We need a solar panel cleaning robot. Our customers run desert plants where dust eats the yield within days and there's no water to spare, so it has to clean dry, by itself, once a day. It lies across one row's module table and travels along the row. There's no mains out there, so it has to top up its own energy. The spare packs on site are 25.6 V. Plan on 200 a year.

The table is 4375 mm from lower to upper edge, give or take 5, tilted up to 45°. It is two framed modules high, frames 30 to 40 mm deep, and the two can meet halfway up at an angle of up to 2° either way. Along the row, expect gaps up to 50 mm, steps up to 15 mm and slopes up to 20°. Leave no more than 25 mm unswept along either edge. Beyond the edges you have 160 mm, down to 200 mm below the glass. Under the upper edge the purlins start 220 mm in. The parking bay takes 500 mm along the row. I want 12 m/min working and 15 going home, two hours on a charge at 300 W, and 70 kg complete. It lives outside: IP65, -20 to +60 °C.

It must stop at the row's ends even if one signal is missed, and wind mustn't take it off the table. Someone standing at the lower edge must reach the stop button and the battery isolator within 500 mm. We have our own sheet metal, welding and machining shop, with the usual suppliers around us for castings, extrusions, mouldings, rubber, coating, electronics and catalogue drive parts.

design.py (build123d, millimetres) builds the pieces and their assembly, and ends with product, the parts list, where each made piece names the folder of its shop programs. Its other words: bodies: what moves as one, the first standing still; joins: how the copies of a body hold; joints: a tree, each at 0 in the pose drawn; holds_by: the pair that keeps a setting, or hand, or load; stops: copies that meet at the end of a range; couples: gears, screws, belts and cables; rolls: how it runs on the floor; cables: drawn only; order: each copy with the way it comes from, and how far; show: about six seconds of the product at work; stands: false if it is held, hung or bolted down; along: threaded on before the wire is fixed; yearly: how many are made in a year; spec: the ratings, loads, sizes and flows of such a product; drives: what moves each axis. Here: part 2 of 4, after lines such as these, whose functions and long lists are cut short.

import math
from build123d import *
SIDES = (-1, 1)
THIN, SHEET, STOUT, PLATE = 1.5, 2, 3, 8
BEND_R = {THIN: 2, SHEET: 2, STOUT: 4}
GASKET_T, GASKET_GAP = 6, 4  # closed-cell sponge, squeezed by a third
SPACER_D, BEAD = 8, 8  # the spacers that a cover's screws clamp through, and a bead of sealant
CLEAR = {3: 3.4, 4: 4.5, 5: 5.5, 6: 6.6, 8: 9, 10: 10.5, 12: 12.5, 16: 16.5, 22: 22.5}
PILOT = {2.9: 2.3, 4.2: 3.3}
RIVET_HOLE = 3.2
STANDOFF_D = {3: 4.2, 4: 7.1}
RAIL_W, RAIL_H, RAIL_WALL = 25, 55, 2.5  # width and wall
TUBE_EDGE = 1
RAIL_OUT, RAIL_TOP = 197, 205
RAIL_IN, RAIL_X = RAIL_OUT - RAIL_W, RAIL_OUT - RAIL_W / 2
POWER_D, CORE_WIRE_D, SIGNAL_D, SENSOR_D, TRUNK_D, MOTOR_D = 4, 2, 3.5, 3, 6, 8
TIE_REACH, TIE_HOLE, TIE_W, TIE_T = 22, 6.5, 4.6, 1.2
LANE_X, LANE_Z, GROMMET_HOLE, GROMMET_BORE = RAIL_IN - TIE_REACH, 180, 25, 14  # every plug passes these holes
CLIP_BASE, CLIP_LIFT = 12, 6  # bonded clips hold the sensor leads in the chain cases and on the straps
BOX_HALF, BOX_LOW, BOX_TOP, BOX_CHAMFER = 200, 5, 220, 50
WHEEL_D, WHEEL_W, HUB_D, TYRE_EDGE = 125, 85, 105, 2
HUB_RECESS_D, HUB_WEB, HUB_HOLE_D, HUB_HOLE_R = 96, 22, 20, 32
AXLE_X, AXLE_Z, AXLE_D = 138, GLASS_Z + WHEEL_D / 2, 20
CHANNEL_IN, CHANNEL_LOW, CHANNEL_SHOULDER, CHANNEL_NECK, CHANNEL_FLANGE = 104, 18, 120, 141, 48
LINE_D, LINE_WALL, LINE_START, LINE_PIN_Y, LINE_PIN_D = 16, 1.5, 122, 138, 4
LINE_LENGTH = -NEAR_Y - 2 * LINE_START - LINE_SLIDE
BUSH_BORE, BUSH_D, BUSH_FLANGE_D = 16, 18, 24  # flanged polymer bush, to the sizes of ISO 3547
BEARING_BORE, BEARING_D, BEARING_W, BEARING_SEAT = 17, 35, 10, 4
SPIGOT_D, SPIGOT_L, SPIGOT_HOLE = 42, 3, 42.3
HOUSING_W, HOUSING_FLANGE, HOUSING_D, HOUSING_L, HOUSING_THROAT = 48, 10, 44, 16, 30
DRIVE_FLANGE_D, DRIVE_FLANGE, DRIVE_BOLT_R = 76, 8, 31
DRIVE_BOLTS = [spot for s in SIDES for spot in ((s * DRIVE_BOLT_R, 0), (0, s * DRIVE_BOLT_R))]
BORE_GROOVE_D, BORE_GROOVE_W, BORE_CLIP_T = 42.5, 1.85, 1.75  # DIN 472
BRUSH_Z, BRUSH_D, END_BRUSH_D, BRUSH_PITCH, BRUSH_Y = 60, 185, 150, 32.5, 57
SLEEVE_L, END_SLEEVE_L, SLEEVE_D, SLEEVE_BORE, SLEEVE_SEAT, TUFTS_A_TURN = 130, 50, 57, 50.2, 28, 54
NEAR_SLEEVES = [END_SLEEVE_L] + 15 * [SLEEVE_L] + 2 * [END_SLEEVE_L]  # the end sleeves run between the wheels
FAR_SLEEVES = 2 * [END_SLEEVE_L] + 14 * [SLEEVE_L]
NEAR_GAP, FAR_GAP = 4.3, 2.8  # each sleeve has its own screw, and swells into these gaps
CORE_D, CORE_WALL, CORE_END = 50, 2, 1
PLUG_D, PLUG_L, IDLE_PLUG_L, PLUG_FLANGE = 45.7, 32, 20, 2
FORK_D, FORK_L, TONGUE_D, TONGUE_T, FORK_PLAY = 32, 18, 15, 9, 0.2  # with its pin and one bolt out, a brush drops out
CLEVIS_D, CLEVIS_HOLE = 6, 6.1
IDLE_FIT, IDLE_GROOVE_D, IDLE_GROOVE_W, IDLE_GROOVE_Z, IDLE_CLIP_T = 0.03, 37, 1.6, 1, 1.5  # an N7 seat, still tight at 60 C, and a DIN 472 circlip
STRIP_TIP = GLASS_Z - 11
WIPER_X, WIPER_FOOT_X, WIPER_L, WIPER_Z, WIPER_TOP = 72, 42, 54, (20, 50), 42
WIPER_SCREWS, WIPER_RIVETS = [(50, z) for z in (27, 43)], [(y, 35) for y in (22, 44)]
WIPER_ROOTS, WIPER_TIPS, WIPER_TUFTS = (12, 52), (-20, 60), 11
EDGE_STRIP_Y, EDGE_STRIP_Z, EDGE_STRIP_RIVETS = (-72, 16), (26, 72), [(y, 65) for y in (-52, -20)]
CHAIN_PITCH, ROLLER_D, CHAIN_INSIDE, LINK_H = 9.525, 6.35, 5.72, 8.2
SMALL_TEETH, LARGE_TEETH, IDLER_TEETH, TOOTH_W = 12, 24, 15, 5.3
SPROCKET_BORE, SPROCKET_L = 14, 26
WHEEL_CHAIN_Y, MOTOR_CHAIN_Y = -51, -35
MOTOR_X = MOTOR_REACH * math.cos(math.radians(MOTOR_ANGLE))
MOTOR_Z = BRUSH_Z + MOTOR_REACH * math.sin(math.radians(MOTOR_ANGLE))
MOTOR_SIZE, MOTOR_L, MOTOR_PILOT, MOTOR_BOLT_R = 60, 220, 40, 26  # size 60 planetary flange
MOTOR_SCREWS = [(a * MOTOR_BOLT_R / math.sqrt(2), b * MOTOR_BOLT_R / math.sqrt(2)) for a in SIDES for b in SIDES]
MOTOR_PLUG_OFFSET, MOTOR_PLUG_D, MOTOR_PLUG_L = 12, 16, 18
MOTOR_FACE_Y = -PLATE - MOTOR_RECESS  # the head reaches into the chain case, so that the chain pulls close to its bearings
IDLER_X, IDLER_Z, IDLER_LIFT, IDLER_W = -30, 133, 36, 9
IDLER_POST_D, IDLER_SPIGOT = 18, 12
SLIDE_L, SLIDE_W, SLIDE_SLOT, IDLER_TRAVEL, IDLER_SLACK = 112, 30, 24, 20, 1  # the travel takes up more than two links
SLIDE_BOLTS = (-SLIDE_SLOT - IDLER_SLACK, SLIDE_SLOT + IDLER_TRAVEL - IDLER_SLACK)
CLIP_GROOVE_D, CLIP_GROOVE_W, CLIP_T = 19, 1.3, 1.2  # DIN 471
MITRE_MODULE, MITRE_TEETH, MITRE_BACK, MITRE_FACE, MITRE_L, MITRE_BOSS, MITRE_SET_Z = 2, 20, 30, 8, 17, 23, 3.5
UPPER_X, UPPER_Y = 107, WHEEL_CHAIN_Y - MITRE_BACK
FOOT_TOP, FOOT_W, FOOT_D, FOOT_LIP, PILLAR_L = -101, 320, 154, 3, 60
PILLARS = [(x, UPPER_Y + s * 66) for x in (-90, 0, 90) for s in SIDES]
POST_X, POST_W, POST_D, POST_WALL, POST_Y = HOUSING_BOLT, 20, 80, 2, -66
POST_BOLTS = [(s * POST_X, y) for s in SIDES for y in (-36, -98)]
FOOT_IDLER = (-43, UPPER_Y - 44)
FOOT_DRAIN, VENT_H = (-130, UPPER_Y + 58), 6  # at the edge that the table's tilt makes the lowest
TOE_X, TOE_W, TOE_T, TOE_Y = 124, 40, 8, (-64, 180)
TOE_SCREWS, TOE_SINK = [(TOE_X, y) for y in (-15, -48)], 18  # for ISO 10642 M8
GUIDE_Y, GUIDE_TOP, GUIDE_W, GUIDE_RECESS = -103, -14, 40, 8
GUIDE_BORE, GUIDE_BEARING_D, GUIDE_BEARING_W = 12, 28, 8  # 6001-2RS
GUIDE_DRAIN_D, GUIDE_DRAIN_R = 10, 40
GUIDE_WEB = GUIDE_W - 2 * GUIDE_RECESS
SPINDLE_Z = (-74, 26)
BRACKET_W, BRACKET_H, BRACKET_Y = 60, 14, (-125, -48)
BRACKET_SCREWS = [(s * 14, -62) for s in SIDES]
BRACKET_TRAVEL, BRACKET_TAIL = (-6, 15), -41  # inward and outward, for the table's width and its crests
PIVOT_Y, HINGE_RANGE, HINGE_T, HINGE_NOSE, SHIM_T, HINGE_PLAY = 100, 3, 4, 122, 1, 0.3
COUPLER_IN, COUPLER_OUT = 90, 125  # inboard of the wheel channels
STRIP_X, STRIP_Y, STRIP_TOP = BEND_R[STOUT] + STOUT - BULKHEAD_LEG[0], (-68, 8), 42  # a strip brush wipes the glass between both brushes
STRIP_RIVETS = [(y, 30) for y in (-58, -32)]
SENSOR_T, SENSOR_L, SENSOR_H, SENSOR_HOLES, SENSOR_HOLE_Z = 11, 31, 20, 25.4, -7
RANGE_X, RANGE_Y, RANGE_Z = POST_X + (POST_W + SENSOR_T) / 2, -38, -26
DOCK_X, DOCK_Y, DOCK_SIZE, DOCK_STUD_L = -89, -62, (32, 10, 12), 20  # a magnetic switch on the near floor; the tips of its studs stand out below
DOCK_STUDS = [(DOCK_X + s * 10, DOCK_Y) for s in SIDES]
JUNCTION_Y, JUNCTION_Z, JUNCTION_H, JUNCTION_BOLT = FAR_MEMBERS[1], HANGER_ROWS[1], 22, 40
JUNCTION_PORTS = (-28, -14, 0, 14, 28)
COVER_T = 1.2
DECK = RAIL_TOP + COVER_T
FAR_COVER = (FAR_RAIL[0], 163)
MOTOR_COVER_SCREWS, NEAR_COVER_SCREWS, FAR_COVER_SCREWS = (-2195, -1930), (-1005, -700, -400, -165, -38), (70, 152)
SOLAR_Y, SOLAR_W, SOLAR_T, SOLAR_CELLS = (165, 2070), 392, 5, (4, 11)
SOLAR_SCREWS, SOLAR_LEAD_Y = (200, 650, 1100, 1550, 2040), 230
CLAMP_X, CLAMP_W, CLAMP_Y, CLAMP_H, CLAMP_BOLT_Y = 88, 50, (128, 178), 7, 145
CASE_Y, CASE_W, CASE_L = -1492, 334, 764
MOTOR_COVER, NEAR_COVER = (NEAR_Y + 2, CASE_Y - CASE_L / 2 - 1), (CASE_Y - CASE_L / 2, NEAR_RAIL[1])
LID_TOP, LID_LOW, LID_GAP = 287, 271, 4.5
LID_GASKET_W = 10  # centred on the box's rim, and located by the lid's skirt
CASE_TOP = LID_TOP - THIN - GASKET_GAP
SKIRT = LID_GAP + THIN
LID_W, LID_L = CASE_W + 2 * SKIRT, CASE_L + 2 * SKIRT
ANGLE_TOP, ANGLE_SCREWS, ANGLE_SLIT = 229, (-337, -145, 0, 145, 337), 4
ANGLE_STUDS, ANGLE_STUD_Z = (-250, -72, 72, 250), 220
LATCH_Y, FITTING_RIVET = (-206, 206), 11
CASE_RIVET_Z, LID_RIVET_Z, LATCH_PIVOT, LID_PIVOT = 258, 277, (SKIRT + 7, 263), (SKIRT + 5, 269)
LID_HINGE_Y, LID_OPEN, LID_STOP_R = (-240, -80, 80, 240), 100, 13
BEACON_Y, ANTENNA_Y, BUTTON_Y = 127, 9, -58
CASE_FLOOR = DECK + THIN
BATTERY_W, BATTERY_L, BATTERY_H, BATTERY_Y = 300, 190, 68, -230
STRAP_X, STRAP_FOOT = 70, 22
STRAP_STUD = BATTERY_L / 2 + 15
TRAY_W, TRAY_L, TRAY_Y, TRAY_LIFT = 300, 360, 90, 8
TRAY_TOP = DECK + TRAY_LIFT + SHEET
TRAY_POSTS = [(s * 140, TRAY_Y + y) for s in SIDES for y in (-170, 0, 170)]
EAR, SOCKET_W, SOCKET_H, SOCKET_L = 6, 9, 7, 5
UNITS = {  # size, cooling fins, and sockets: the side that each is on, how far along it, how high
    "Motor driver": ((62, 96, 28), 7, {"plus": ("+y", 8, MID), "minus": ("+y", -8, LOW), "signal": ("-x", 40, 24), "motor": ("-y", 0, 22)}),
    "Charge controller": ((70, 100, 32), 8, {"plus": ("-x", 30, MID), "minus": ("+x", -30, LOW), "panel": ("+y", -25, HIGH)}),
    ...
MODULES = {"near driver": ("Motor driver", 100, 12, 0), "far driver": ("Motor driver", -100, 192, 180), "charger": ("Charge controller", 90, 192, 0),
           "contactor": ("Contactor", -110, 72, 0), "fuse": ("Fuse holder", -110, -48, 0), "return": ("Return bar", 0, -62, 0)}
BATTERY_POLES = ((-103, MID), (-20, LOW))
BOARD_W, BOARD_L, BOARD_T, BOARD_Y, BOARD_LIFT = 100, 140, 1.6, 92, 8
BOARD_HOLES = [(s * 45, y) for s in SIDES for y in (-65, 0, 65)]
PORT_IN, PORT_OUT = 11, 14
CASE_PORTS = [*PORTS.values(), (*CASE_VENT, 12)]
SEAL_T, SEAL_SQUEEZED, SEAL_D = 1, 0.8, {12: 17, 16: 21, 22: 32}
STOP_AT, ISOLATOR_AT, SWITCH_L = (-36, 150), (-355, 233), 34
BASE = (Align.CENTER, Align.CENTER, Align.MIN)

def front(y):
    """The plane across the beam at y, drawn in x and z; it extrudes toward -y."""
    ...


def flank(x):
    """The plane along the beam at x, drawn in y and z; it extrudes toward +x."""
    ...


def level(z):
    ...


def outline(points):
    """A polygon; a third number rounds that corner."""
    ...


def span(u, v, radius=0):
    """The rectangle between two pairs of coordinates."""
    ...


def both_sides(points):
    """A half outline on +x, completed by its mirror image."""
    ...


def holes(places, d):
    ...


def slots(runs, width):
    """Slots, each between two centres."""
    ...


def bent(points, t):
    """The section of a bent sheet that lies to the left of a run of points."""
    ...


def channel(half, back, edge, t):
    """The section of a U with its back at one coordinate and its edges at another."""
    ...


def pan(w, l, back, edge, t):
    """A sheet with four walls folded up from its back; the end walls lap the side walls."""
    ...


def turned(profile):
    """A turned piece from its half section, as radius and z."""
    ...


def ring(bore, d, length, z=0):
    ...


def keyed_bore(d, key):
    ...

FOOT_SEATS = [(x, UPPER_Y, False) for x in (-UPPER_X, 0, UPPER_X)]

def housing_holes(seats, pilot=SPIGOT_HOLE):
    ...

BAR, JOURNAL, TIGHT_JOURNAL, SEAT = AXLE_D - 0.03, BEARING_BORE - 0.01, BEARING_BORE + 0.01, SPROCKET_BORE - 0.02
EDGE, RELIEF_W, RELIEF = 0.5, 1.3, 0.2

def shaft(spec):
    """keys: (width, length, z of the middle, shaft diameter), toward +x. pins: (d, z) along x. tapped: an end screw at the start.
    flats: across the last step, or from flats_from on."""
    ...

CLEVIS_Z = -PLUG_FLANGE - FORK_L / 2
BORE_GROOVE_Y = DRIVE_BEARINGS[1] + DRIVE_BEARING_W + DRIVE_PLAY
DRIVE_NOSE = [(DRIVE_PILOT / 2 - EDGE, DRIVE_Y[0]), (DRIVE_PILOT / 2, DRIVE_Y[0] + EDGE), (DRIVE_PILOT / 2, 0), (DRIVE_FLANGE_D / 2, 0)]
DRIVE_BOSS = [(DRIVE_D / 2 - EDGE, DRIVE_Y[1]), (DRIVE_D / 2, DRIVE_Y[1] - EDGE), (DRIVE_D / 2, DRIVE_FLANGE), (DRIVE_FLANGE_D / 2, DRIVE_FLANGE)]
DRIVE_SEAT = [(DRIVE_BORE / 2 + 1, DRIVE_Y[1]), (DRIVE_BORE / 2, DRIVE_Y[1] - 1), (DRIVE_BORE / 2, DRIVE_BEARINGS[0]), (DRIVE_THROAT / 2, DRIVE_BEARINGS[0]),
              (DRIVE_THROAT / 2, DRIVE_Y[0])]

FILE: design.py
def make_drive_housing():
    """Goes through the panel from inboard, with its stub, sprocket and gear in place. Its flange is bedded in sealant"""
    with BuildPart() as piece:
        revolve(Plane.XZ * outline(DRIVE_NOSE + DRIVE_BOSS[::-1] + DRIVE_SEAT), Axis.Z)
        extrude(level(BORE_GROOVE_Y) * holes([(0, 0)], BORE_GROOVE_D), BORE_GROOVE_W, mode=Mode.SUBTRACT)
        extrude(holes(DRIVE_BOLTS, CLEAR[6]), DRIVE_FLANGE, mode=Mode.SUBTRACT)
    return piece.part


def dished(width, web, bore):
    """The half section of a hub that is recessed from both faces; bore runs from a face of the web to its middle."""
    half = [(HUB_D / 2, width / 2), (HUB_RECESS_D / 2 + EDGE, width / 2), (HUB_RECESS_D / 2, width / 2 - EDGE),
            (HUB_RECESS_D / 2, web / 2 + 2), (HUB_RECESS_D / 2 - 2, web / 2)] + bore
    return half + [(r, -z) for r, z in reversed(half)]


WHEEL_HUB = dished(WHEEL_W, HUB_WEB, [(AXLE_D / 2 + EDGE, HUB_WEB / 2), (AXLE_D / 2, HUB_WEB / 2 - EDGE)])
GUIDE_POCKET, GUIDE_SEAT = (GUIDE_BEARING_D - 0.02) / 2, GUIDE_WEB / 2 - GUIDE_BEARING_W
GUIDE_HUB = dished(GUIDE_W, GUIDE_WEB, [(GUIDE_POCKET + EDGE, GUIDE_WEB / 2), (GUIDE_POCKET, GUIDE_WEB / 2 - EDGE), (GUIDE_POCKET, GUIDE_SEAT), (12, GUIDE_SEAT)])
HUB_HOLES, GUIDE_DRAINS = ([(r * math.cos(a), r * math.sin(a)) for a in (math.radians(30 + 60 * k) for k in range(6))] for r in (HUB_HOLE_R, GUIDE_DRAIN_R))


def make_wheel_hub():
    with BuildPart() as piece:
        revolve(Plane.XZ * outline(WHEEL_HUB), Axis.Z)
        extrude(keyed_bore(AXLE_D, 6), HUB_WEB, both=True, mode=Mode.SUBTRACT)
        extrude(holes(HUB_HOLES, HUB_HOLE_D), HUB_WEB, both=True, mode=Mode.SUBTRACT)
    return piece.part


def make_guide_hub():
    with BuildPart() as piece:
        revolve(Plane.XZ * outline(GUIDE_HUB), Axis.Z)
        extrude(holes(GUIDE_DRAINS, GUIDE_DRAIN_D), GUIDE_WEB, both=True, mode=Mode.SUBTRACT)
    return piece.part


def tyre(width):
    return turned([(HUB_D / 2, -width / 2), (WHEEL_D / 2, -width / 2, TYRE_EDGE), (WHEEL_D / 2, width / 2, TYRE_EDGE), (HUB_D / 2, width / 2)])


def make_wheel_tyre():
    return tyre(WHEEL_W)


def make_guide_tyre():
    return tyre(GUIDE_W)


def drilled_tube(d, wall, length, hole_d, stations, through):
    """A tube with holes along x, through both walls or the one on +x."""
    with BuildPart() as piece:
        with BuildSketch():
            Circle(d / 2)
            Circle(d / 2 - wall, mode=Mode.SUBTRACT)
        extrude(amount=length)
        extrude(flank(0) * holes([(0, z) for z in stations], hole_d), d, both=through, mode=Mode.SUBTRACT)
    return piece.part


def sleeve_middles(sleeves, gap):
    return [CORE_END + sum(sleeves[:k]) + k * gap + length / 2 for k, length in enumerate(sleeves)]


def brush_core(sleeves, gap):
    middles = sleeve_middles(sleeves, gap)
    return CORE_D, CORE_WALL, middles[-1] + sleeves[-1] / 2 + CORE_END, PILOT[4.2], middles, False


LINE_SHAFT = (LINE_D, LINE_WALL, LINE_LENGTH, LINE_PIN_D, (LINE_PIN_Y - LINE_START, LINE_LENGTH + LINE_START - LINE_PIN_Y), True)
NEAR_CORE, FAR_CORE = brush_core(NEAR_SLEEVES, NEAR_GAP), brush_core(FAR_SLEEVES, FAR_GAP)


def make_line_shaft():
    return drilled_tube(*LINE_SHAFT)


def make_near_brush_core():
    return drilled_tube(*NEAR_CORE)


def make_far_brush_core():
    return drilled_tube(*FAR_CORE)


def plug_spigot(length):
    return [(PLUG_D / 2 - 1, length), (PLUG_D / 2, length - 1), (PLUG_D / 2, 0), (CORE_D / 2, 0), (CORE_D / 2, -PLUG_FLANGE)]


FORK_END, PLUG_SCREW_Z = -PLUG_FLANGE - FORK_L, CORE_END + END_SLEEVE_L / 2
FORK = [(FORK_D / 2 - 1, FORK_END), (FORK_D / 2, FORK_END + 1), (FORK_D / 2, -PLUG_FLANGE)]
IDLE_POCKET, IDLE_BEARING_Z = BEARING_D - IDLE_FIT, IDLE_GROOVE_Z + IDLE_GROOVE_W
IDLE_SEAT = [(IDLE_POCKET / 2 + EDGE, -PLUG_FLANGE), (IDLE_POCKET / 2, EDGE - PLUG_FLANGE), (IDLE_POCKET / 2, IDLE_BEARING_Z + BEARING_W),
             (HOUSING_THROAT / 2, IDLE_BEARING_Z + BEARING_W), (HOUSING_THROAT / 2, IDLE_PLUG_L)]


def make_brush_plug():
    """Its fork takes the drive stub's tongue. It is bonded in the core, and pinned by the first sleeve's screw"""
    with BuildPart() as piece:
        revolve(Plane.XZ * outline([(0, PLUG_L), *plug_spigot(PLUG_L), *FORK[::-1], (0, FORK_END)]), Axis.Z)
        with BuildSketch(level(FORK_END)):
            Rectangle(TONGUE_T + FORK_PLAY, 2 * FORK_D)
        extrude(amount=FORK_L, mode=Mode.SUBTRACT)
        extrude(flank(0) * (holes([(0, CLEVIS_Z)], CLEVIS_HOLE) + holes([(0, PLUG_SCREW_Z)], CLEAR[4])), CORE_D, both=True, mode=Mode.SUBTRACT)
    return piece.part


def make_idle_plug():
    """Holds the bearing of the brush's idle end between a shoulder and a circlip"""
    with BuildPart() as piece:
        revolve(Plane.XZ * outline(plug_spigot(IDLE_PLUG_L) + IDLE_SEAT), Axis.Z)
        extrude(level(IDLE_GROOVE_Z) * holes([(0, 0)], IDLE_GROOVE_D), IDLE_GROOVE_W, mode=Mode.SUBTRACT)
    return piece.part


IDLER_Y = -PLATE - IDLER_LIFT - IDLER_W
IDLER_POST = dict(start=IDLER_Y - 14, steps=[(10, IDLER_Y + IDLER_W), (IDLER_POST_D, -2 * PLATE), (IDLER_SPIGOT, -PLATE - 1)], threads=[(IDLER_Y - 14, IDLER_Y + 2)])


def make_idler_post():
    return shaft(IDLER_POST)


def make_idler_slide():
    """Two bolts, before and behind its post, clamp it to the inside of a chain case"""
    with BuildPart() as piece:
        with BuildSketch(level(-PLATE)):
            SlotOverall(SLIDE_L, SLIDE_W)
            Circle(IDLER_SPIGOT / 2 + 0.15, mode=Mode.SUBTRACT)
            add(slots([((s * SLIDE_SLOT, 0), (s * (SLIDE_SLOT + IDLER_TRAVEL), 0)) for s in SIDES], CLEAR[8]), mode=Mode.SUBTRACT)
        extrude(amount=-PLATE)
    return piece.part


# ---------------------------------------------------------------- guides

GUIDE_SHOULDER = GUIDE_TOP - GUIDE_RECESS
GUIDE_SPINDLE = dict(start=SPINDLE_Z[0], steps=[(10, GUIDE_SHOULDER - GUIDE_WEB + 0.5), (GUIDE_BORE - 0.01, GUIDE_SHOULDER), (16.5, BOX_LOW - STOUT), (10, SPINDLE_Z[1])],
                     threads=[(SPINDLE_Z[0], GUIDE_SHOULDER - GUIDE_WEB - 1), (SPINDLE_Z[1], BOX_LOW - 0.5)])
GUIDE_SPACER_BORE, GUIDE_SPACER_D = 12.2, 16
GUIDE_WASHER_T = 3  # bears on the inner ring alone, and keeps the nut off the thread's run-out


def make_guide_spindle():
    return shaft(GUIDE_SPINDLE)


def make_guide_spacer():
    return ring(GUIDE_SPACER_BORE, GUIDE_SPACER_D, 2 * GUIDE_SEAT, -GUIDE_SEAT)


def make_guide_bracket():
    """Its flanges, and the flat tail that carries the slots on, end before the modules begin."""
    half = BRACKET_W / 2 - BEND_R[STOUT] - STOUT
    with BuildPart() as piece:
        extrude(front(BRACKET_Y[1]) * channel(BRACKET_W / 2, BOX_LOW, BOX_LOW - BRACKET_H, STOUT), BRACKET_Y[1] - BRACKET_Y[0])
        extrude(level(BOX_LOW) * both_sides([(half, BRACKET_Y[1]), (half, BRACKET_TAIL, 4)]), -STOUT)
        with BuildSketch(level(BOX_LOW)):
            add(slots([[(x, y + travel) for travel in BRACKET_TRAVEL] for x, y in BRACKET_SCREWS], CLEAR[6]))
            add(holes([(0, GUIDE_Y)], CLEAR[10]))
        extrude(amount=-STOUT, mode=Mode.SUBTRACT)
    return piece.part


POST_L = BOX_LOW - FOOT_TOP
POST_PILOTS = [(RANGE_Y - SENSOR_HOLE_Z - POST_Y, RANGE_Z + s * SENSOR_HOLES / 2 - FOOT_TOP) for s in SIDES]


def make_post():
    with BuildPart() as piece:
        with BuildSketch():
            RectangleRounded(POST_W, POST_D, TUBE_EDGE)
            Rectangle(POST_W - 2 * POST_WALL, POST_D - 2 * POST_WALL, mode=Mode.SUBTRACT)
        extrude(amount=POST_L)
        extrude(flank(0) * holes(POST_PILOTS, PILOT[2.9]), POST_W, both=True, mode=Mode.SUBTRACT)
    return piece.part


def foot_shape(out, radius):
    return span((-FOOT_W / 2 - out, FOOT_W / 2 + out), (UPPER_Y - FOOT_D / 2 - out, UPPER_Y + FOOT_D / 2 + out), radius)


FOOT_SLIDE = [(FOOT_IDLER[0] + along, FOOT_IDLER[1]) for along in SLIDE_BOLTS]


def make_foot_plate():
    with BuildPart() as piece:
        with BuildSketch():
            add(foot_shape(FOOT_LIP, 4))
            add(housing_holes(FOOT_SEATS, SPIGOT_D), mode=Mode.SUBTRACT)
            add(holes(POST_BOLTS, CLEAR[6]), mode=Mode.SUBTRACT)
            add(holes(PILLARS, 5), mode=Mode.SUBTRACT)
            add(holes(TOE_SCREWS + FOOT_SLIDE, 8), mode=Mode.SUBTRACT)
        extrude(amount=-PLATE)
    return piece.part


def make_foot_gasket():
    with BuildPart() as piece:
        with BuildSketch():
            add(foot_shape(FOOT_LIP - 1, 3))
            add(foot_shape(-6, 3), mode=Mode.SUBTRACT)
        extrude(amount=-GASKET_T)
    return piece.part


FOOT_WALL = PILLAR_L - GASKET_GAP


def make_foot_case():
    with BuildPart() as piece:
        add(pan(FOOT_W, FOOT_D, 0, SHEET + FOOT_WALL, SHEET))
        for spots, size in ((PILLARS, 5), ([FOOT_DRAIN], 12)):
            extrude(holes([(x, y - UPPER_Y) for x, y in spots], CLEAR[size]), SHEET, mode=Mode.SUBTRACT)
    return piece.part


def make_retaining_plate():
    """Reaches under the module's edge, so that wind cannot lift the robot off."""
    with BuildPart() as piece:
        with BuildSketch():
            add(span((TOE_X - TOE_W / 2, TOE_X + TOE_W / 2), TOE_Y, 5))
        extrude(amount=TOE_T)
        with Locations(*[(x, y, TOE_T) for x, y in TOE_SCREWS]):
            CounterSinkHole(CLEAR[8] / 2, TOE_SINK / 2, counter_sink_angle=90)
    return piece.part


# ---------------------------------------------------------------- covers and control box

def make_motor_cover():
    """Ends at the foot of the control box, so that the near motor is reached with the box in place"""
    with BuildPart() as piece:
        with BuildSketch():
            add(span((-RAIL_OUT, RAIL_OUT), MOTOR_COVER, 2))
            add(holes([(s * RAIL_X, y) for s in SIDES for y in MOTOR_COVER_SCREWS], CLEAR[4]), mode=Mode.SUBTRACT)
        extrude(amount=COVER_T)
    return piece.part


def make_near_cover():
    rows = NEAR_COVER_SCREWS + tuple(CASE_Y + y for y in ANGLE_SCREWS)
    with BuildPart() as piece:
        with BuildSketch():
            add(span((-RAIL_OUT, RAIL_OUT), NEAR_COVER, 2))
            add(holes([(s * RAIL_X, y) for s in SIDES for y in rows], CLEAR[4]), mode=Mode.SUBTRACT)
            add(holes([(x, CASE_Y + y) for x, y, _ in CASE_PORTS], 28), mode=Mode.SUBTRACT)
        extrude(amount=COVER_T)
    return piece.part


def make_far_cover():
    with BuildPart() as piece:
        with BuildSketch():
            add(span((-RAIL_OUT, RAIL_OUT), FAR_COVER, 2))
            add(holes([(s * RAIL_X, y) for s in SIDES for y in FAR_COVER_SCREWS], CLEAR[4]), mode=Mode.SUBTRACT)
            add(holes([(s * CLAMP_X, CLAMP_BOLT_Y) for s in SIDES], CLEAR[5]), mode=Mode.SUBTRACT)
        extrude(amount=COVER_T)
    return piece.part


CLAMP_STEP = (SOLAR_Y[0] - 2 - CLAMP_BOLT_Y, SOLAR_T - COVER_T)
CLAMP_SECTION = [(CLAMP_Y[0] - CLAMP_BOLT_Y, 0), (CLAMP_STEP[0], 0), CLAMP_STEP, (CLAMP_Y[1] - CLAMP_BOLT_Y, CLAMP_STEP[1]),
                 (CLAMP_Y[1] - CLAMP_BOLT_Y, CLAMP_H), (CLAMP_Y[0] - CLAMP_BOLT_Y, CLAMP_H)]


def make_panel_clamp():
    with BuildPart() as piece:
        extrude(flank(0) * outline(CLAMP_SECTION), CLAMP_W / 2, both=True)
        extrude(holes([(0, 0)], CLEAR[5]), CLAMP_H, mode=Mode.SUBTRACT)
    return piece.part


def fitting_rivets(side, z):
    """Where the latches (on -x) or the hinges (on +x) are riveted."""
    return [(y + s * FITTING_RIVET, z) for y in (LATCH_Y if side < 0 else LID_HINGE_Y) for s in SIDES]


BATTERY_STUDS = [(a * STRAP_X, BATTERY_Y + b * STRAP_STUD) for a in SIDES for b in SIDES]


def make_control_box():
    with BuildPart() as piece:
        add(pan(CASE_W, CASE_L, DECK, CASE_TOP, THIN))
        with BuildSketch(level(DECK)):
            add(holes(TRAY_POSTS, STANDOFF_D[4]))
            add(holes(BATTERY_STUDS, 4))
            for x, y, size in CASE_PORTS:
                add(holes([(x, y)], CLEAR[size]))
        extrude(amount=THIN, mode=Mode.SUBTRACT)
        for s in SIDES:
            with BuildSketch(flank(s * CASE_W / 2)):
                add(holes([(y, ANGLE_STUD_Z) for y in ANGLE_STUDS], CLEAR[4]))
                add(holes(fitting_rivets(s, CASE_RIVET_Z), RIVET_HOLE))
            extrude(amount=-s * THIN, mode=Mode.SUBTRACT)
        extrude(flank(CASE_W / 2) * holes([ISOLATOR_AT], CLEAR[22]), -THIN, mode=Mode.SUBTRACT)
    return piece.part


def make_lid():
    with BuildPart() as piece:
        add(pan(LID_W, LID_L, LID_TOP, LID_LOW, THIN))
        extrude(level(LID_TOP) * (holes([(0, BEACON_Y), (0, BUTTON_Y)], CLEAR[16]) + holes([(0, ANTENNA_Y)], CLEAR[12])), -THIN, mode=Mode.SUBTRACT)
        for s in SIDES:
            extrude(flank(s * LID_W / 2) * holes(fitting_rivets(s, LID_RIVET_Z), RIVET_HOLE), -s * THIN, mode=Mode.SUBTRACT)
    return piece.part


def make_lid_gasket():
    with BuildPart() as piece:
        with BuildSketch():
            RectangleRounded(CASE_W - THIN + LID_GASKET_W, CASE_L - THIN + LID_GASKET_W, 2)
            RectangleRounded(CASE_W - THIN - LID_GASKET_W, CASE_L - THIN - LID_GASKET_W, 2, mode=Mode.SUBTRACT)
        extrude(amount=-GASKET_T)
    return piece.part


def make_box_angle():
    with BuildPart() as piece:
        extrude(front(0) * bent([(CASE_W / 2, ANGLE_TOP), (CASE_W / 2, DECK), (RAIL_OUT, DECK)], SHEET), CASE_L / 2, both=True)
        extrude(level(DECK) * holes([(RAIL_X, y) for y in ANGLE_SCREWS], CLEAR[4]), SHEET, mode=Mode.SUBTRACT)
        with BuildSketch(flank(CASE_W / 2)):
            add(holes([(y, ANGLE_STUD_Z) for y in ANGLE_STUDS], 4))
            with Locations(*[(y, ANGLE_TOP) for y in ANGLE_SCREWS]):
                SlotOverall(2 * (ANGLE_TOP - DECK - 8), ANGLE_SLIT, rotation=90)
        extrude(amount=SHEET, mode=Mode.SUBTRACT)
    return piece.part


def make_notched_angle():
    """The box angle on +x, whose upright leg ends before the isolator"""
    with BuildPart() as piece:
        add(make_box_angle())
        extrude(level(DECK) * span((0, CASE_W / 2 + BEND_R[SHEET] + SHEET), (-CASE_L, ANGLE_SCREWS[0] + ANGLE_SLIT / 2)), ANGLE_TOP - DECK, mode=Mode.SUBTRACT)
    return piece.part


def make_battery_strap():
    top, leg = BATTERY_H + GASKET_GAP + SHEET, BATTERY_L / 2 + SHEET + 1
    half = [(leg, top), (leg, SHEET), (leg + STRAP_FOOT, SHEET)]
    with BuildPart() as piece:
        extrude(flank(0) * bent(half[::-1] + [(-y, z) for y, z in half], SHEET), 12.5, both=True)
        extrude(holes([(0, s * STRAP_STUD) for s in SIDES], CLEAR[5]), SHEET, mode=Mode.SUBTRACT)
    return piece.part


def make_battery_pad():
    with BuildPart() as piece:
        with BuildSketch():
            RectangleRounded(30, BATTERY_L - 10, 5)
        extrude(amount=GASKET_T)
    return piece.part


def module_ears(unit):
    """The two screws of a module, at the ends of its long side."""
    w, l, _ = UNITS[unit][0]
    return [(s * (w / 2 + EAR), 0) if w > l else (s * (w / 2 - 9), s * (l / 2 + EAR)) for s in SIDES]


def make_electronics_plate():
    with BuildPart() as piece:
        with BuildSketch():
            with Locations((0, TRAY_Y)):
                RectangleRounded(TRAY_W, TRAY_L, 5)
            add(holes(TRAY_POSTS, CLEAR[4]), mode=Mode.SUBTRACT)
            add(holes([(x + a, y + b) for unit, x, y, _ in MODULES.values() for a, b in module_ears(unit)], PILOT[4.2]), mode=Mode.SUBTRACT)
            add(holes([(x, BOARD_Y + y) for x, y in BOARD_HOLES], STANDOFF_D[3]), mode=Mode.SUBTRACT)
        extrude(amount=-SHEET)
    return piece.part


def make_controller_board():
    with BuildPart() as piece:
        with BuildSketch():
            Rectangle(BOARD_W, BOARD_L)
            add(holes(BOARD_HOLES, 3.2), mode=Mode.SUBTRACT)
        extrude(amount=BOARD_T)
    return piece.part


# ---------------------------------------------------------------- bought drive parts

def pitch_radius(teeth):
    return CHAIN_PITCH / 2 / math.sin(math.pi / teeth)


def sprocket_teeth(teeth):
    """With a roller seat on +x."""
    r, seat, flare = pitch_radius(teeth), ROLLER_D / 2 + 0.05, math.radians(25 + 90 / teeth)
    x, y = -seat * math.sin(flare), seat * math.cos(flare)
    with BuildSketch() as gap:
        Circle(seat)
        add(outline([(x, y), (x, -y), (3.5, -y - (3.5 - x) * math.tan(flare)), (3.5, y + (3.5 - x) * math.tan(flare))]))
    with BuildSketch() as wheel:
        Circle(r + 2.1)
        with PolarLocations(r, teeth):
            add(gap.sketch, mode=Mode.SUBTRACT)
    return wheel.sketch


def sprocket(teeth, hub_d, rows=(0,)):
    with BuildPart() as piece:
        Cylinder(hub_d / 2, SPROCKET_L, align=BASE)
        for z in rows:
            extrude(level(z) * sprocket_teeth(teeth), TOOTH_W)
        extrude(keyed_bore(SPROCKET_BORE, 5), SPROCKET_L, mode=Mode.SUBTRACT)
    return piece.part


def make_small_sprocket():
    return sprocket(SMALL_TEETH, 24)


def make_brush_sprocket():
    return sprocket(SMALL_TEETH, 24, (0, MOTOR_CHAIN_Y - WHEEL_CHAIN_Y))


def make_wheel_sprocket():
    return sprocket(LARGE_TEETH, 32)


IDLER_TEETH_Z = WHEEL_CHAIN_Y - IDLER_Y


def make_idler_sprocket():
    with BuildPart() as piece:
        extrude(level(IDLER_TEETH_Z) * sprocket_teeth(IDLER_TEETH), TOOTH_W)
        extrude(level(1) * holes([(0, 0)], 32), IDLER_W - 2)
        Hole(7.6)
    return piece.part


def make_idler_ring():
    return ring(10.2, 15, IDLER_W)


def chain_run(wheels, phase=0):
    """The pins of a chain round wheels (x, y, teeth, 1 inside the loop or -1 outside), and how far each wheel is turned to take them."""
    radii, tangents, legs = [side * pitch_radius(teeth) for _, _, teeth, side in wheels], [], []
    for k, (x, y, _, _) in enumerate(wheels):
        n = (k + 1) % len(wheels)
        dx, dy, step = wheels[n][0] - x, wheels[n][1] - y, radii[n] - radii[k]
        tangents.append((math.atan2(dy, dx) - math.asin(step / math.hypot(dx, dy)), math.sqrt(dx * dx + dy * dy - step * step)))
    for k, (x, y, teeth, side) in enumerate(wheels):
        wrap = side * (tangents[k][0] - tangents[k - 1][0]) % math.tau
        legs.append((tangents[k - 1][0] - side * math.pi / 2, wrap * teeth / math.tau, tangents[k][1] / CHAIN_PITCH))
    links = 2 * round(sum(arc + straight for _, arc, straight in legs) / 2)
    stretch = sum(leg[2] for leg in legs) / (links - sum(leg[1] for leg in legs))
    pins, phases = [], []
    s = (wheels[0][3] * (math.radians(phase) - legs[0][0]) * wheels[0][2] / math.tau) % 1
    for (x, y, teeth, side), (entry, arc, straight), (heading, _) in zip(wheels, legs, tangents):
        step, r = side * math.tau / teeth, pitch_radius(teeth)
        phases.append((math.degrees(entry + s * step) + 180 / teeth) % (360 / teeth) - 180 / teeth)
        while s < arc + straight / stretch:
            angle, along = entry + min(s, arc) * step, max(s - arc, 0) * stretch * CHAIN_PITCH
            pins.append(Vector(x + r * math.cos(angle) + along * math.cos(heading), y + r * math.sin(angle) + along * math.sin(heading)))
            s += 1
        s -= arc + straight / stretch
    return pins, phases


MITRE_PHASE = 180 / MITRE_TEETH
MOTOR_CHAIN = chain_run([(BRUSH_Z, 0, SMALL_TEETH, 1), (MOTOR_Z, MOTOR_X, SMALL_TEETH, 1)])

# The small sprocket drives from outside the loop; the idler beside it wraps the chain round four of its teeth
WHEEL_CHAIN = chain_run([(BRUSH_Z, 0, SMALL_TEETH, -1), (AXLE_Z, AXLE_X, LARGE_TEETH, 1), (AXLE_Z, -AXLE_X, LARGE_TEETH, 1), (IDLER_Z, IDLER_X, IDLER_TEETH, 1)])
FOOT_CHAIN = chain_run([(0, 0, SMALL_TEETH, -1), (0, UPPER_X, LARGE_TEETH, 1), (0, -UPPER_X, LARGE_TEETH, 1),
                        (UPPER_Y - FOOT_IDLER[1], FOOT_IDLER[0], IDLER_TEETH, 1)], MITRE_PHASE)
WHEEL_PHASE, FOOT_PHASE = (dict(zip((0, 1, -1, "idler"), phases)) for _, phases in (WHEEL_CHAIN, FOOT_CHAIN))


def chain(pins):
    inner = CHAIN_INSIDE / 2
    links = [Location((a + b) / 2, math.degrees(math.atan2(b.Y - a.Y, b.X - a.X))) for a, b in zip(pins, pins[1:] + pins[:1])]
    with BuildPart() as piece:
        extrude(holes(pins, 3.3), inner + 3.2, both=True)
        extrude(holes(pins, ROLLER_D), inner, both=True)
        for plates, z, t in ((links[::2], inner, 1.3), (links[1::2], inner + 1.4, 1)):
            with BuildSketch(*[level(s * (z + t / 2) - t / 2) for s in SIDES]):
                with Locations(*plates):
                    SlotCenterToCenter(CHAIN_PITCH, LINK_H)
            extrude(amount=t)
    return piece.part


def make_motor_chain():
    return chain(MOTOR_CHAIN[0])


def make_wheel_chain():
    return chain(WHEEL_CHAIN[0])


def make_foot_chain():
    return chain(FOOT_CHAIN[0])

def make_mitre_gear():
    """Straight bevel teeth, involute on the back cone; the apex is at MITRE_BACK and a tooth is on +x."""
    r, root2, pressure = MITRE_MODULE * MITRE_TEETH / 2, math.sqrt(2), math.radians(20)
    cone, inner = r * root2, 1 - MITRE_FACE / (r * root2)
    involute = lambda a: math.tan(a) - a

    def flank_point(height, side, scale):
        rho = cone + height
        angle = (math.pi * MITRE_MODULE / 2 - 0.15) / 2 / cone + involute(pressure) - involute(math.acos(min(cone * math.cos(pressure) / rho, 1)))
        up = rho * math.cos(angle) - cone
        return Vector(r + up / root2, side * rho * math.sin(angle), up / root2 - r) * scale + Vector(0, 0, MITRE_BACK)

    def section(scale):
        left, right = ([flank_point(h * MITRE_MODULE, s, scale) for h in (-1.5, -0.8, 0.1, 1)] for s in SIDES)
        return Wire([Edge.make_line(left[0], left[1]), Edge.make_three_point_arc(*left[1:]), Edge.make_line(left[3], right[3]),
                     Edge.make_three_point_arc(*right[:0:-1]), Edge.make_line(right[1], right[0]), Edge.make_line(right[0], left[0])])

    root = 1.25 * MITRE_MODULE / root2
    heel, toe = (r - root, MITRE_BACK - r - root), ((r - root) * inner, MITRE_BACK - (r + root) * inner)
    with BuildPart() as piece:
        revolve(Plane.XZ * outline([(0, 0), (13, 0), (13, heel[1] - 1), (heel[0] - 1, heel[1] - 1), heel, toe, (MITRE_BOSS / 2, toe[1]), (MITRE_BOSS / 2, MITRE_L),
                                    (0, MITRE_L)]), Axis.Z)
        with PolarLocations(0, MITRE_TEETH):
            add(Solid.make_loft([section(0.995), section(inner + 0.005)], ruled=True))
        extrude(keyed_bore(SPROCKET_BORE, 5), MITRE_BACK, mode=Mode.SUBTRACT)
        extrude(front(0) * holes([(0, MITRE_SET_Z)], 4), -r, mode=Mode.SUBTRACT)
    return piece.part


def make_motor_case():
    """Planetary head, brushless motor, brake and keyed M16 plug, one behind the other."""
    with BuildPart() as piece:
        revolve(Plane.XZ * outline([(8.6, -2.5), (MOTOR_PILOT / 2 - 0.02, -2.5), (MOTOR_PILOT / 2 - 0.02, 0), (MOTOR_SIZE / 2, 0), (MOTOR_SIZE / 2, 80), (28, 80),
                                    (28, MOTOR_L, 3), (0, MOTOR_L), (0, 30.2), (8.6, 30.2)]), Axis.Z)
        extrude(level(MOTOR_L) * holes([(0, MOTOR_PLUG_OFFSET)], MOTOR_PLUG_D), MOTOR_PLUG_L)
        extrude(holes(MOTOR_SCREWS, 5), 11, mode=Mode.SUBTRACT)
    return piece.part


# Its sprocket goes on teeth first
MOTOR_SHOULDER = MOTOR_CHAIN_Y + TOOTH_W
MOTOR_SHAFT = dict(start=MOTOR_SHOULDER - SPROCKET_L + 0.5, steps=[(SEAT, MOTOR_SHOULDER), (17, MOTOR_FACE_Y + 30)], tapped=True,
                   keys=[(5, 20, MOTOR_SHOULDER - SPROCKET_L / 2 - 0.5, SPROCKET_BORE)])


def make_motor_shaft():
    return shaft(MOTOR_SHAFT)


def sleeve(d, length, starts):
    """Tufts of 0.2 nylon filament in helices that start at these angles, each tuft drawn as one solid, and a screw's seat between two turns"""
    count = round(length / BRUSH_PITCH * TUFTS_A_TURN)
    with BuildPart() as tuft:
        with BuildSketch(flank(0)):
            RegularPolygon(1.2, 3)
        with BuildSketch(flank((d - SLEEVE_D) / 2 + 1)):
            RegularPolygon(4.6 * d / BRUSH_D, 3)
        loft()
    tufts, last = [], length / 2 - 2.5
    for k in range(count):
        z = (k + 0.5) * length / count - length / 2
        splay = (-5, 1.5, -1.5, 5, 0)[k % 5] if len(starts) == 1 and abs(z) < length / 2 - 12 else 0
        tufts += [Rot(0, 0, start + 360 * z / BRUSH_PITCH) * Pos(SLEEVE_D / 2 - 1, 0, min(max(z, -last), last)) * Rot(0, splay, 0) * Rot(60 * (k % 2), 0, 0)
                  for start in starts]
    with BuildPart() as piece:
        add(ring(SLEEVE_BORE, SLEEVE_D, length, -length / 2))
        extrude(flank(SLEEVE_SEAT) * holes([(0, 0)], 12), 1, mode=Mode.SUBTRACT)
        extrude(flank(0) * holes([(0, 0)], CLEAR[4]), SLEEVE_D, mode=Mode.SUBTRACT)
        with Locations(*tufts):
            add(tuft.part)
    return piece.part


def make_brush_sleeve():
    return sleeve(BRUSH_D, SLEEVE_L, [180])


def make_end_sleeve():
    """Two helices, so that its shorter filament wipes all of its strip on each pass"""
    return sleeve(END_BRUSH_D, END_SLEEVE_L, [90, 270])


def make_bush():
    return turned([(BUSH_BORE / 2 + 0.04, -0.9), (BUSH_FLANGE_D / 2, -0.9), (BUSH_FLANGE_D / 2, 0), (BUSH_D / 2 + 0.045, 0), (BUSH_D / 2 + 0.045, HINGE_T),
                   (BUSH_BORE / 2 + 0.04, HINGE_T)])


def make_clip_bush():
    """Slit, so that its lip snaps through the hanger."""
    bore, seat, lip = BUSH_BORE / 2 + 0.15, BUSH_D / 2, STOUT + 0.2
    with BuildPart() as piece:
        revolve(Plane.XZ * outline([(bore, -0.8), (11, -0.8), (11, 0), (seat, 0), (seat, lip), (seat + 0.4, lip), (seat - 0.2, lip + 1), (bore, lip + 1)]), Axis.Z)
        extrude(span((0, BUSH_D), (-1.4, 1.4)), BUSH_D, both=True, mode=Mode.SUBTRACT)
    return piece.part


def lip_seal(shaft_d, d, width):
    """Its closed back is at z = 0."""
    lip, outside = shaft_d / 2 - 0.05, d / 2 + 0.02
    return turned([(lip, 0), (outside, 0), (outside, width), (d / 2 - 2, width), (d / 2 - 2, 1.5), (shaft_d / 2 + 2, 1.5), (shaft_d / 2 + 2, 4), (lip, 4)])


def make_circlip():
    with BuildPart() as piece:
        with BuildSketch():
            Circle(12.1)
            add(span((-13.5, -10), (-5, 5), 1.5))
            Circle(CLIP_GROOVE_D / 2, mode=Mode.SUBTRACT)
            add(span((-15, 0), (-1, 1)), mode=Mode.SUBTRACT)
            add(holes([(-11.6, s * 3) for s in SIDES], 2), mode=Mode.SUBTRACT)
        extrude(amount=CLIP_T)
    return piece.part


def bore_circlip(d, groove_d, t):
    r = d / 2
    with BuildPart() as piece:
        with BuildSketch():
            Circle(groove_d / 2)
            Circle(r - 2.2, mode=Mode.SUBTRACT)
            add(span((r - 4.5, r - 1), (-8.5, 8.5), 1.5))
            add(span((0, groove_d), (-3.5, 3.5)), mode=Mode.SUBTRACT)
            add(holes([(r - 2.2, s * 6) for s in SIDES], d / 16), mode=Mode.SUBTRACT)
        extrude(amount=t)
    return piece.part


E_CLIP_BORE, E_CLIP_D, E_CLIP_T, E_CLIP_Z = 5, 11, 0.7, -FORK_D - 1  # DIN 6799


def make_clevis_pin():
    r, groove, end = CLEVIS_D / 2, E_CLIP_BORE / 2, E_CLIP_Z - 3
    return turned([(0, 2), (5, 2), (5, 0), (r, 0), (r, E_CLIP_Z + E_CLIP_T + 0.05), (groove, E_CLIP_Z + E_CLIP_T + 0.05), (groove, E_CLIP_Z), (r, E_CLIP_Z),
                   (r, end + 1), (r - 0.6, end), (0, end)])


def make_e_clip():
    with BuildPart() as piece:
        with BuildSketch():
            Circle(E_CLIP_D / 2)
            Circle(E_CLIP_BORE / 2, mode=Mode.SUBTRACT)
            add(span((0, E_CLIP_D), (-2.1, 2.1)), mode=Mode.SUBTRACT)
        extrude(amount=E_CLIP_T)
    return piece.part


def key(width, length):
    with BuildPart() as piece:
        with BuildSketch(flank(0)):
            SlotOverall(length - 0.1, width - 0.02, rotation=90)
        extrude(amount=width)
    return piece.part


# ---------------------------------------------------------------- bought electrics and fittings

def make_solar_panel():
    columns, rows = SOLAR_CELLS
    length, half = SOLAR_Y[1] - SOLAR_Y[0], RAIL_X - 7
    with BuildPart() as piece:
        extrude(span((-SOLAR_W / 2, SOLAR_W / 2), SOLAR_Y, 3), SOLAR_T)
        with BuildSketch(level(SOLAR_T)):
            add(span((-half, half), (SOLAR_Y[0] + 16, SOLAR_Y[1] - 16)))
            with Locations((0, sum(SOLAR_Y) / 2)):
                with GridLocations((2 * half - 3) / columns, (length - 35) / rows, columns, rows):
                    Rectangle((2 * half - 3) / columns - 3, (length - 35) / rows - 3, mode=Mode.SUBTRACT)
        extrude(amount=-0.4, mode=Mode.SUBTRACT)
        extrude(span((COUPLER_IN - 25, COUPLER_IN + 25), (SOLAR_LEAD_Y, SOLAR_LEAD_Y + 60), 4), -16)
        extrude(holes([(s * RAIL_X, y) for s in SIDES for y in SOLAR_SCREWS], CLEAR[4]), SOLAR_T, mode=Mode.SUBTRACT)
    return piece.part


def socket(side, half_w, half_l, along, z):
    """The plane of a keyed socket on one side of a unit."""
    sign = int(side[0] + "1")
    origin, out = ((sign * half_w, along, z), (sign, 0, 0)) if side[1] == "x" else ((along, sign * half_l, z), (0, sign, 0))
    return Plane(origin=origin, x_dir=(0, 0, 1), z_dir=out)


def socket_shape():
    return outline([(-SOCKET_H / 2, -SOCKET_W / 2), (SOCKET_H / 2 - 2, -SOCKET_W / 2), (SOCKET_H / 2, 2 - SOCKET_W / 2), (SOCKET_H / 2, SOCKET_W / 2),
                    (-SOCKET_H / 2, SOCKET_W / 2)])


BATTERY_Z = CASE_FLOOR + GASKET_GAP
BATTERY_SOCKETS = [socket("+y", 0, BATTERY_L / 2, x, TRAY_TOP + z - BATTERY_Z) for x, z in BATTERY_POLES]


def make_battery():
    with BuildPart() as piece:
        Box(BATTERY_W, BATTERY_L, BATTERY_H, align=BASE)
        fillet(piece.edges(), 3)
        for plane in BATTERY_SOCKETS:
            extrude(plane * socket_shape(), SOCKET_L)
    return piece.part


def module(unit):
    """A housed unit on two screw ears."""
    (w, l, h), fins, sockets = UNITS[unit]
    with BuildPart() as piece:
        with BuildSketch():
            RectangleRounded(w, l, 2)
        extrude(amount=h)
        if fins:
            with BuildSketch(level(h)):
                with GridLocations(w / (fins + 1), 0, fins, 1):
                    Rectangle(w / (fins + 1) - 2, l - 36)
            extrude(amount=-8, mode=Mode.SUBTRACT)
        with BuildSketch():
            with Locations(*module_ears(unit)):
                RectangleRounded(2 * EAR + 2, 2 * EAR + 2, 1)
                Circle(CLEAR[4] / 2, mode=Mode.SUBTRACT)
        extrude(amount=3)
        for side, along, z in sockets.values():
            extrude(socket(side, w / 2, l / 2, along, z) * socket_shape(), SOCKET_L)
    return piece.part


def make_sensor():
    """It looks along -z; its lead leaves at +y."""
    with BuildPart() as piece:
        Box(SENSOR_T, SENSOR_L, SENSOR_H)
        fillet(piece.edges().filter_by(Axis.X), 1)
        extrude(level(-SENSOR_H / 2) * holes([(0, s * 4.5) for s in SIDES], 7), 0.5, mode=Mode.SUBTRACT)
        extrude(flank(0) * holes([(s * SENSOR_HOLES / 2, SENSOR_HOLE_Z) for s in SIDES], 3.2), SENSOR_T, both=True, mode=Mode.SUBTRACT)
    return piece.part


def make_dock_switch():
    """Its lead leaves at the top."""
    with BuildPart() as piece:
        Box(*DOCK_SIZE, align=BASE)
        fillet(piece.edges().filter_by(Axis.Z), 2)
        extrude(holes([(x - DOCK_X, 0) for x, _ in DOCK_STUDS], 4), -DOCK_STUD_L)
    return piece.part


def make_sensor_junction():
    with BuildPart() as piece:
        extrude(front(JUNCTION_H - 8) * span((-34, 34), (-13, 13), 2), JUNCTION_H - 8)
        extrude(front(4) * span((-JUNCTION_BOLT - 7, JUNCTION_BOLT + 7), (-7, 7), 3), 4)
        extrude(front(JUNCTION_H) * holes([(x, 0) for x in JUNCTION_PORTS], 10), 8)
        extrude(front(4) * holes([(s * JUNCTION_BOLT, 0) for s in SIDES], CLEAR[5]), 4, mode=Mode.SUBTRACT)
    return piece.part


COUPLER_ENDS = (-22, 30)


def make_cable_coupler():
    """A keyed, sealed plug and socket through a 16 hole, drawn mated as one piece"""
    return turned([(0, COUPLER_ENDS[0]), (6, COUPLER_ENDS[0]), (7, -14), (8, -14), (8, 0), (11, 0), (11, 3), (9, 3), (9, 6), (11, 6), (11, 20),
                   (6, COUPLER_ENDS[1]), (0, COUPLER_ENDS[1])])


def panel_socket(size):
    """A keyed, sealed socket for an angled plug"""
    r, flange = size / 2, SEAL_D[size] / 2
    return turned([(0, -PORT_IN), (r, -PORT_IN), (r, 0), (flange, 0), (flange, 3), (r - 1, 3), (r - 1, PORT_OUT), (0, PORT_OUT)])


def make_discharge_strip():
    """A strip brush in a flanged holder; its conductive bristles also earth the frame."""
    with BuildPart() as piece:
        with BuildSketch(flank(STRIP_X)):
            add(span((STRIP_Y[0], -2 * PLATE), (CHANNEL_LOW, STRIP_TOP)))
            add(holes(STRIP_RIVETS, RIVET_HOLE), mode=Mode.SUBTRACT)
        extrude(amount=1)
        extrude(flank(STRIP_X + 1) * span(STRIP_Y, (CHANNEL_LOW, CHANNEL_LOW + 7)), 5)
        with BuildSketch(flank(STRIP_X + 2)):
            with Locations((sum(STRIP_Y) / 2, (CHANNEL_LOW + STRIP_TIP) / 2)):
                with GridLocations(4, 0, (STRIP_Y[1] - STRIP_Y[0]) // 4, 1):
                    Rectangle(3.5, CHANNEL_LOW - STRIP_TIP)
        extrude(amount=3)
    return piece.part


def make_wiper():
    """A strip brush in a flanged holder, whose tufts fan out under the end box"""
    low, holder = WIPER_Z[0], (WIPER_ROOTS[0] - 2, WIPER_ROOTS[1] + 2)
    with BuildPart() as piece:
        with BuildSketch(flank(WIPER_X)):
            add(span(holder, (low, WIPER_TOP)))
            add(holes(WIPER_RIVETS, RIVET_HOLE), mode=Mode.SUBTRACT)
        extrude(amount=1)
        extrude(flank(WIPER_X + 1) * span(holder, (low, low + 8)), 7)
        with BuildSketch(flank(WIPER_X + 4)):
            for k in range(WIPER_TUFTS):
                root, tip = (a + (b - a) * k / (WIPER_TUFTS - 1) for a, b in (WIPER_ROOTS, WIPER_TIPS))
                add(outline([(root - 1.7, low), (root + 1.7, low), (tip + 3.7, STRIP_TIP), (tip - 3.7, STRIP_TIP)]))
        extrude(amount=3)
    return piece.part


def make_edge_strip():
    """A straight strip brush in a flanged holder, which passes under the bulge of the wheel beside it"""
    low = EDGE_STRIP_Z[0]
    with BuildPart() as piece:
        with BuildSketch(flank(BOX_HALF)):
            add(span((EDGE_STRIP_Y[0], 0), EDGE_STRIP_Z))
            add(holes(EDGE_STRIP_RIVETS, RIVET_HOLE), mode=Mode.SUBTRACT)
        extrude(amount=1)
        extrude(flank(BOX_HALF + 1) * span(EDGE_STRIP_Y, (low, low + 8)), 7)
        with BuildSketch(flank(BOX_HALF + 4)):
            with Locations((sum(EDGE_STRIP_Y) / 2, (low + STRIP_TIP) / 2)):
                with GridLocations(4, 0, (EDGE_STRIP_Y[1] - EDGE_STRIP_Y[0]) // 4, 1):
                    Rectangle(3.5, low - STRIP_TIP)
        extrude(amount=3)
    return piece.part


def sealant(t, high):
    """A bead in the corner of a pan, over its seam and its bend relief."""
    wall = outline([(0, 0, BEND_R[t]), (0, high), (-BEAD, high), (-BEAD, 0)])
    with BuildPart() as piece:
        extrude(outline([(0, 0), (-BEAD, 0), (0, -BEAD)]), high)
        for plane in (front(0), flank(0)):
            extrude(plane * wall, BEAD, both=True, mode=Mode.INTERSECT)
    return piece.part


def make_box_sealant():
    return sealant(THIN, CASE_TOP - CASE_FLOOR)


def make_foot_sealant():
    return sealant(SHEET, FOOT_WALL)


def make_grommet():
    """Slit, so that it goes round a lead that is already laid."""
    r, bore = GROMMET_HOLE / 2, GROMMET_BORE / 2
    with BuildPart() as piece:
        revolve(Plane.XZ * outline([(bore, -SHEET - 2), (r + 1.5, -SHEET - 2), (r + 1.5, -SHEET), (r, -SHEET), (r, 0), (r + 2.5, 0), (r + 2.5, 2), (bore, 2)]), Axis.Z)
        extrude(span((0, GROMMET_HOLE), (-0.15, 0.15)), GROMMET_HOLE, both=True, mode=Mode.SUBTRACT)
    return piece.part


def lead_loop(d, leads, z):
    """What lies round one lead or two side by side."""
    return slots([((-d / 2, z), (d / 2, z))], d) if leads == 2 else holes([(0, z)], d)


def cable_tie(d, leads, wall=RAIL_WALL):
    """A push-mount tie on a stand-off, pulled tight round leads that run along x, with its tail cut off"""
    r, barb = TIE_HOLE / 2 - 0.05, -wall - 0.1
    with BuildPart() as piece:
        revolve(Plane.XZ * outline([(0, 0), (2, 0), (2, barb - 3.5), (2.6, barb - 3.5), (r + 0.5, barb), (r, barb), (r, 0), (7, 0), (7, TIE_T), (0, TIE_T)]), Axis.Z)
        extrude(span((-0.8, 0.8), (-TIE_HOLE, TIE_HOLE)), barb - 3.5, mode=Mode.SUBTRACT)
        with BuildSketch(level(TIE_T)):
            Rectangle(TIE_W, TIE_T)
            Rectangle(TIE_T, TIE_W)
        extrude(amount=TIE_REACH - TIE_T)
        with BuildSketch(flank(0)):
            add(lead_loop(d, leads, TIE_REACH))
            offset(amount=TIE_T)
        extrude(amount=TIE_W / 2, both=True)
        extrude(flank(0) * lead_loop(d, leads, TIE_REACH), TIE_W, both=True, mode=Mode.SUBTRACT)
    return piece.part


def make_cable_clip():
    """A base that is bonded on, with a loop that closes round a lead along x"""
    with BuildPart() as piece:
        with BuildSketch():
            RectangleRounded(CLIP_BASE, CLIP_BASE, 2)
        extrude(amount=TIE_T)
        extrude(flank(0) * (span((-TIE_T, TIE_T), (0, CLIP_LIFT)) + holes([(0, CLIP_LIFT)], SENSOR_D + 2 * TIE_T)), TIE_W / 2, both=True)
        extrude(flank(0) * holes([(0, CLIP_LIFT)], SENSOR_D), TIE_W, both=True, mode=Mode.SUBTRACT)
    return piece.part


STEM_L = 13


def make_beacon():
    return turned([(0, -STEM_L), (8, -STEM_L), (8, 0), (26, 0), (26, 10), (24.5, 10), (24.5, 16, 10), (14, 42, 9), (0, 42)])


def make_antenna():
    return turned([(0, -STEM_L), (6, -STEM_L), (6, 0), (23, 0), (23, 14, 3), (0, 14)])


def make_start_button():
    return turned([(0, -STEM_L), (8, -STEM_L), (8, 0), (12.5, 0), (11.5, 2), (8, 2), (8, 1.4), (7.5, 1.4), (7.5, 2.4), (0, 2.4)])


def switch_body():
    return turned([(0, -SWITCH_L), (10, -SWITCH_L), (10, -12), (11, -12), (11, 0), (17, 0), (17, 3), (12, 3), (12, 9), (6.1, 9), (6.1, 0), (0, 0)])


def make_stop_mushroom():
    return turned([(0, 3), (6, 3), (6, 13), (17, 15), (17, 24, 5), (0, 24)])


def make_isolator_knob():
    with BuildPart() as piece:
        revolve(Plane.XZ * outline([(0, 0.2), (6, 0.2), (6, 9.5), (14, 9.5), (14, 13), (0, 13)]), Axis.Z)
        with BuildSketch(level(13)):
            SlotOverall(27, 7)
        extrude(amount=12)
    return piece.part


def leaf(x, z, half):
    """A riveted leaf of a latch or hinge: x runs outward from the wall."""
    with BuildPart() as plate:
        with BuildSketch(flank(x)):
            add(span((-half, half), (z - 5.5, z + 5.5), 2))
            add(holes([(s * FITTING_RIVET, z) for s in SIDES], RIVET_HOLE), mode=Mode.SUBTRACT)
        extrude(amount=THIN)
    return plate.part


def make_latch_base():
    x, z = LATCH_PIVOT
    with BuildPart() as piece:
        add(leaf(0, CASE_RIVET_Z, 16))
        extrude(front(0) * (outline([(1, z - 9), (x, z - 3), (x, z + 3), (1, z)]) + holes([LATCH_PIVOT], 7)), 4, both=True)
        extrude(front(0) * holes([LATCH_PIVOT], 3), 7, both=True)
    return piece.part


KEEPER_TOP = LID_RIVET_Z + 5.5


def make_latch_lever():
    """The latch's lever and its drawing link, as one hook whose ramp draws the lid down"""
    x, z = LATCH_PIVOT
    with BuildPart() as piece:
        extrude(front(0) * outline([(x + 4, z - 4), (x + 6, z - 4), (x + 6, KEEPER_TOP + 4.5, 3), (x - 6, KEEPER_TOP + 4.5), (x - 6, KEEPER_TOP + 3),
                                    (x - 1.5, KEEPER_TOP + 0.05), (x + 4, KEEPER_TOP + 0.05)]), 12, both=True)
        for s in SIDES:
            with BuildSketch(front(s * 5.6)):
                add(outline([(x - 3.2, z - 4, 2), (x + 5, z - 4), (x + 5, z + 9), (x - 3.2, z + 3, 2)]))
                add(holes([LATCH_PIVOT], 3.1), mode=Mode.SUBTRACT)
            extrude(amount=1.4, both=True)
    return piece.part


def make_latch_keeper():
    with BuildPart() as piece:
        add(leaf(SKIRT, LID_RIVET_Z, 16))
        extrude(front(0) * outline([(SKIRT + 1, KEEPER_TOP - 8), (LATCH_PIVOT[0] + 3.5, KEEPER_TOP - 3), (LATCH_PIVOT[0] + 3.5, KEEPER_TOP - 2),
                                    (LATCH_PIVOT[0], KEEPER_TOP), (SKIRT + 1, KEEPER_TOP)]), 7, both=True)
    return piece.part


def make_box_leaf():
    x, z = LID_PIVOT
    with BuildPart() as piece:
        add(leaf(0, CASE_RIVET_Z, 24))
        for s in SIDES:
            extrude(front(s * 19.5) * (outline([(1, z - 13), (x + 2, z - 3), (x - 2, z - 2), (1, z - 6)]) + holes([LID_PIVOT], 8)), 4, both=True)
        extrude(front(0) * holes([LID_PIVOT], 4), 20, both=True)
    return piece.part


def make_lid_leaf():
    """Its tail meets the other leaf when the lid is open."""
    x, z = LID_PIVOT
    tail = math.acos((THIN - x) / LID_STOP_R) - math.radians(LID_OPEN)
    with BuildPart() as piece:
        add(leaf(SKIRT, LID_RIVET_Z, 15))
        extrude(front(0) * outline([(SKIRT + 1, z + 3), (x, z), (x + 2, z + 3), (SKIRT + 1, z + 12)]), 7, both=True)
        extrude(front(0) * outline([(x + 1, z + 3), (x + LID_STOP_R * math.cos(tail), z - LID_STOP_R * math.sin(tail)), (x, z - 3)]), 5, both=True)
        extrude(front(0) * holes([LID_PIVOT], 8), 15.3, both=True)
        extrude(front(0) * holes([LID_PIVOT], 4.06), 16, both=True, mode=Mode.SUBTRACT)
    return piece.part


# ---------------------------------------------------------------- standard parts

HEX_AF = {4: 7, 5: 8, 6: 10, 8: 13, 10: 16, 12: 18, 16: 24, 22: 27}


def hexagon(across_flats):
    with BuildSketch() as shape:
        RegularPolygon(across_flats / 2, 6, major_radius=False)
    return shape.sketch


def shank(d, length):
    return [(0, -length), (0.4 * d, -length), (d / 2, 0.1 * d - length), (d / 2, 0)]


def button_screw(d, length):
    head, high, socket = {3: (5.7, 1.65, 2), 4: (7.6, 2.2, 2.5), 5: (9.5, 2.75, 3), 6: (10.5, 3.3, 4)}[d]
    with BuildPart() as piece:
        revolve(Plane.XZ * outline(shank(d, length) + [(head / 2, 0), (head / 2, 0.15 * high), (0.4 * head, 0.65 * high), (0.25 * head, high), (0, high)]), Axis.Z)
        extrude(level(high) * hexagon(socket), -0.6 * high, mode=Mode.SUBTRACT)
    return piece.part


def cap_screw(d, length):
    head, socket = {5: (8.5, 4), 6: (10, 5)}[d]
    with BuildPart() as piece:
        revolve(Plane.XZ * outline(shank(d, length) + [(head / 2, 0), (head / 2, 0.9 * d), (0.45 * head, d), (0, d)]), Axis.Z)
        extrude(level(d) * hexagon(socket), -0.55 * d, mode=Mode.SUBTRACT)
    return piece.part


def sunk_screw(d, length):
    head = 1.12 * d
    with BuildPart() as piece:
        revolve(Plane.XZ * outline(shank(d, length)[:3] + [(d / 2, d / 2 - head), (head, 0), (0, 0)]), Axis.Z)
        extrude(hexagon(0.625 * d), -0.4 * d, mode=Mode.SUBTRACT)
    return piece.part


WASHER_T = 1.6  # ISO 7089 M8


def hex_bolt(d, length):
    with BuildPart() as piece:
        revolve(Plane.XZ * outline(shank(d, length) + [(0, 0)]), Axis.Z)
        extrude(hexagon(HEX_AF[d]), 0.64 * d)
    return piece.part
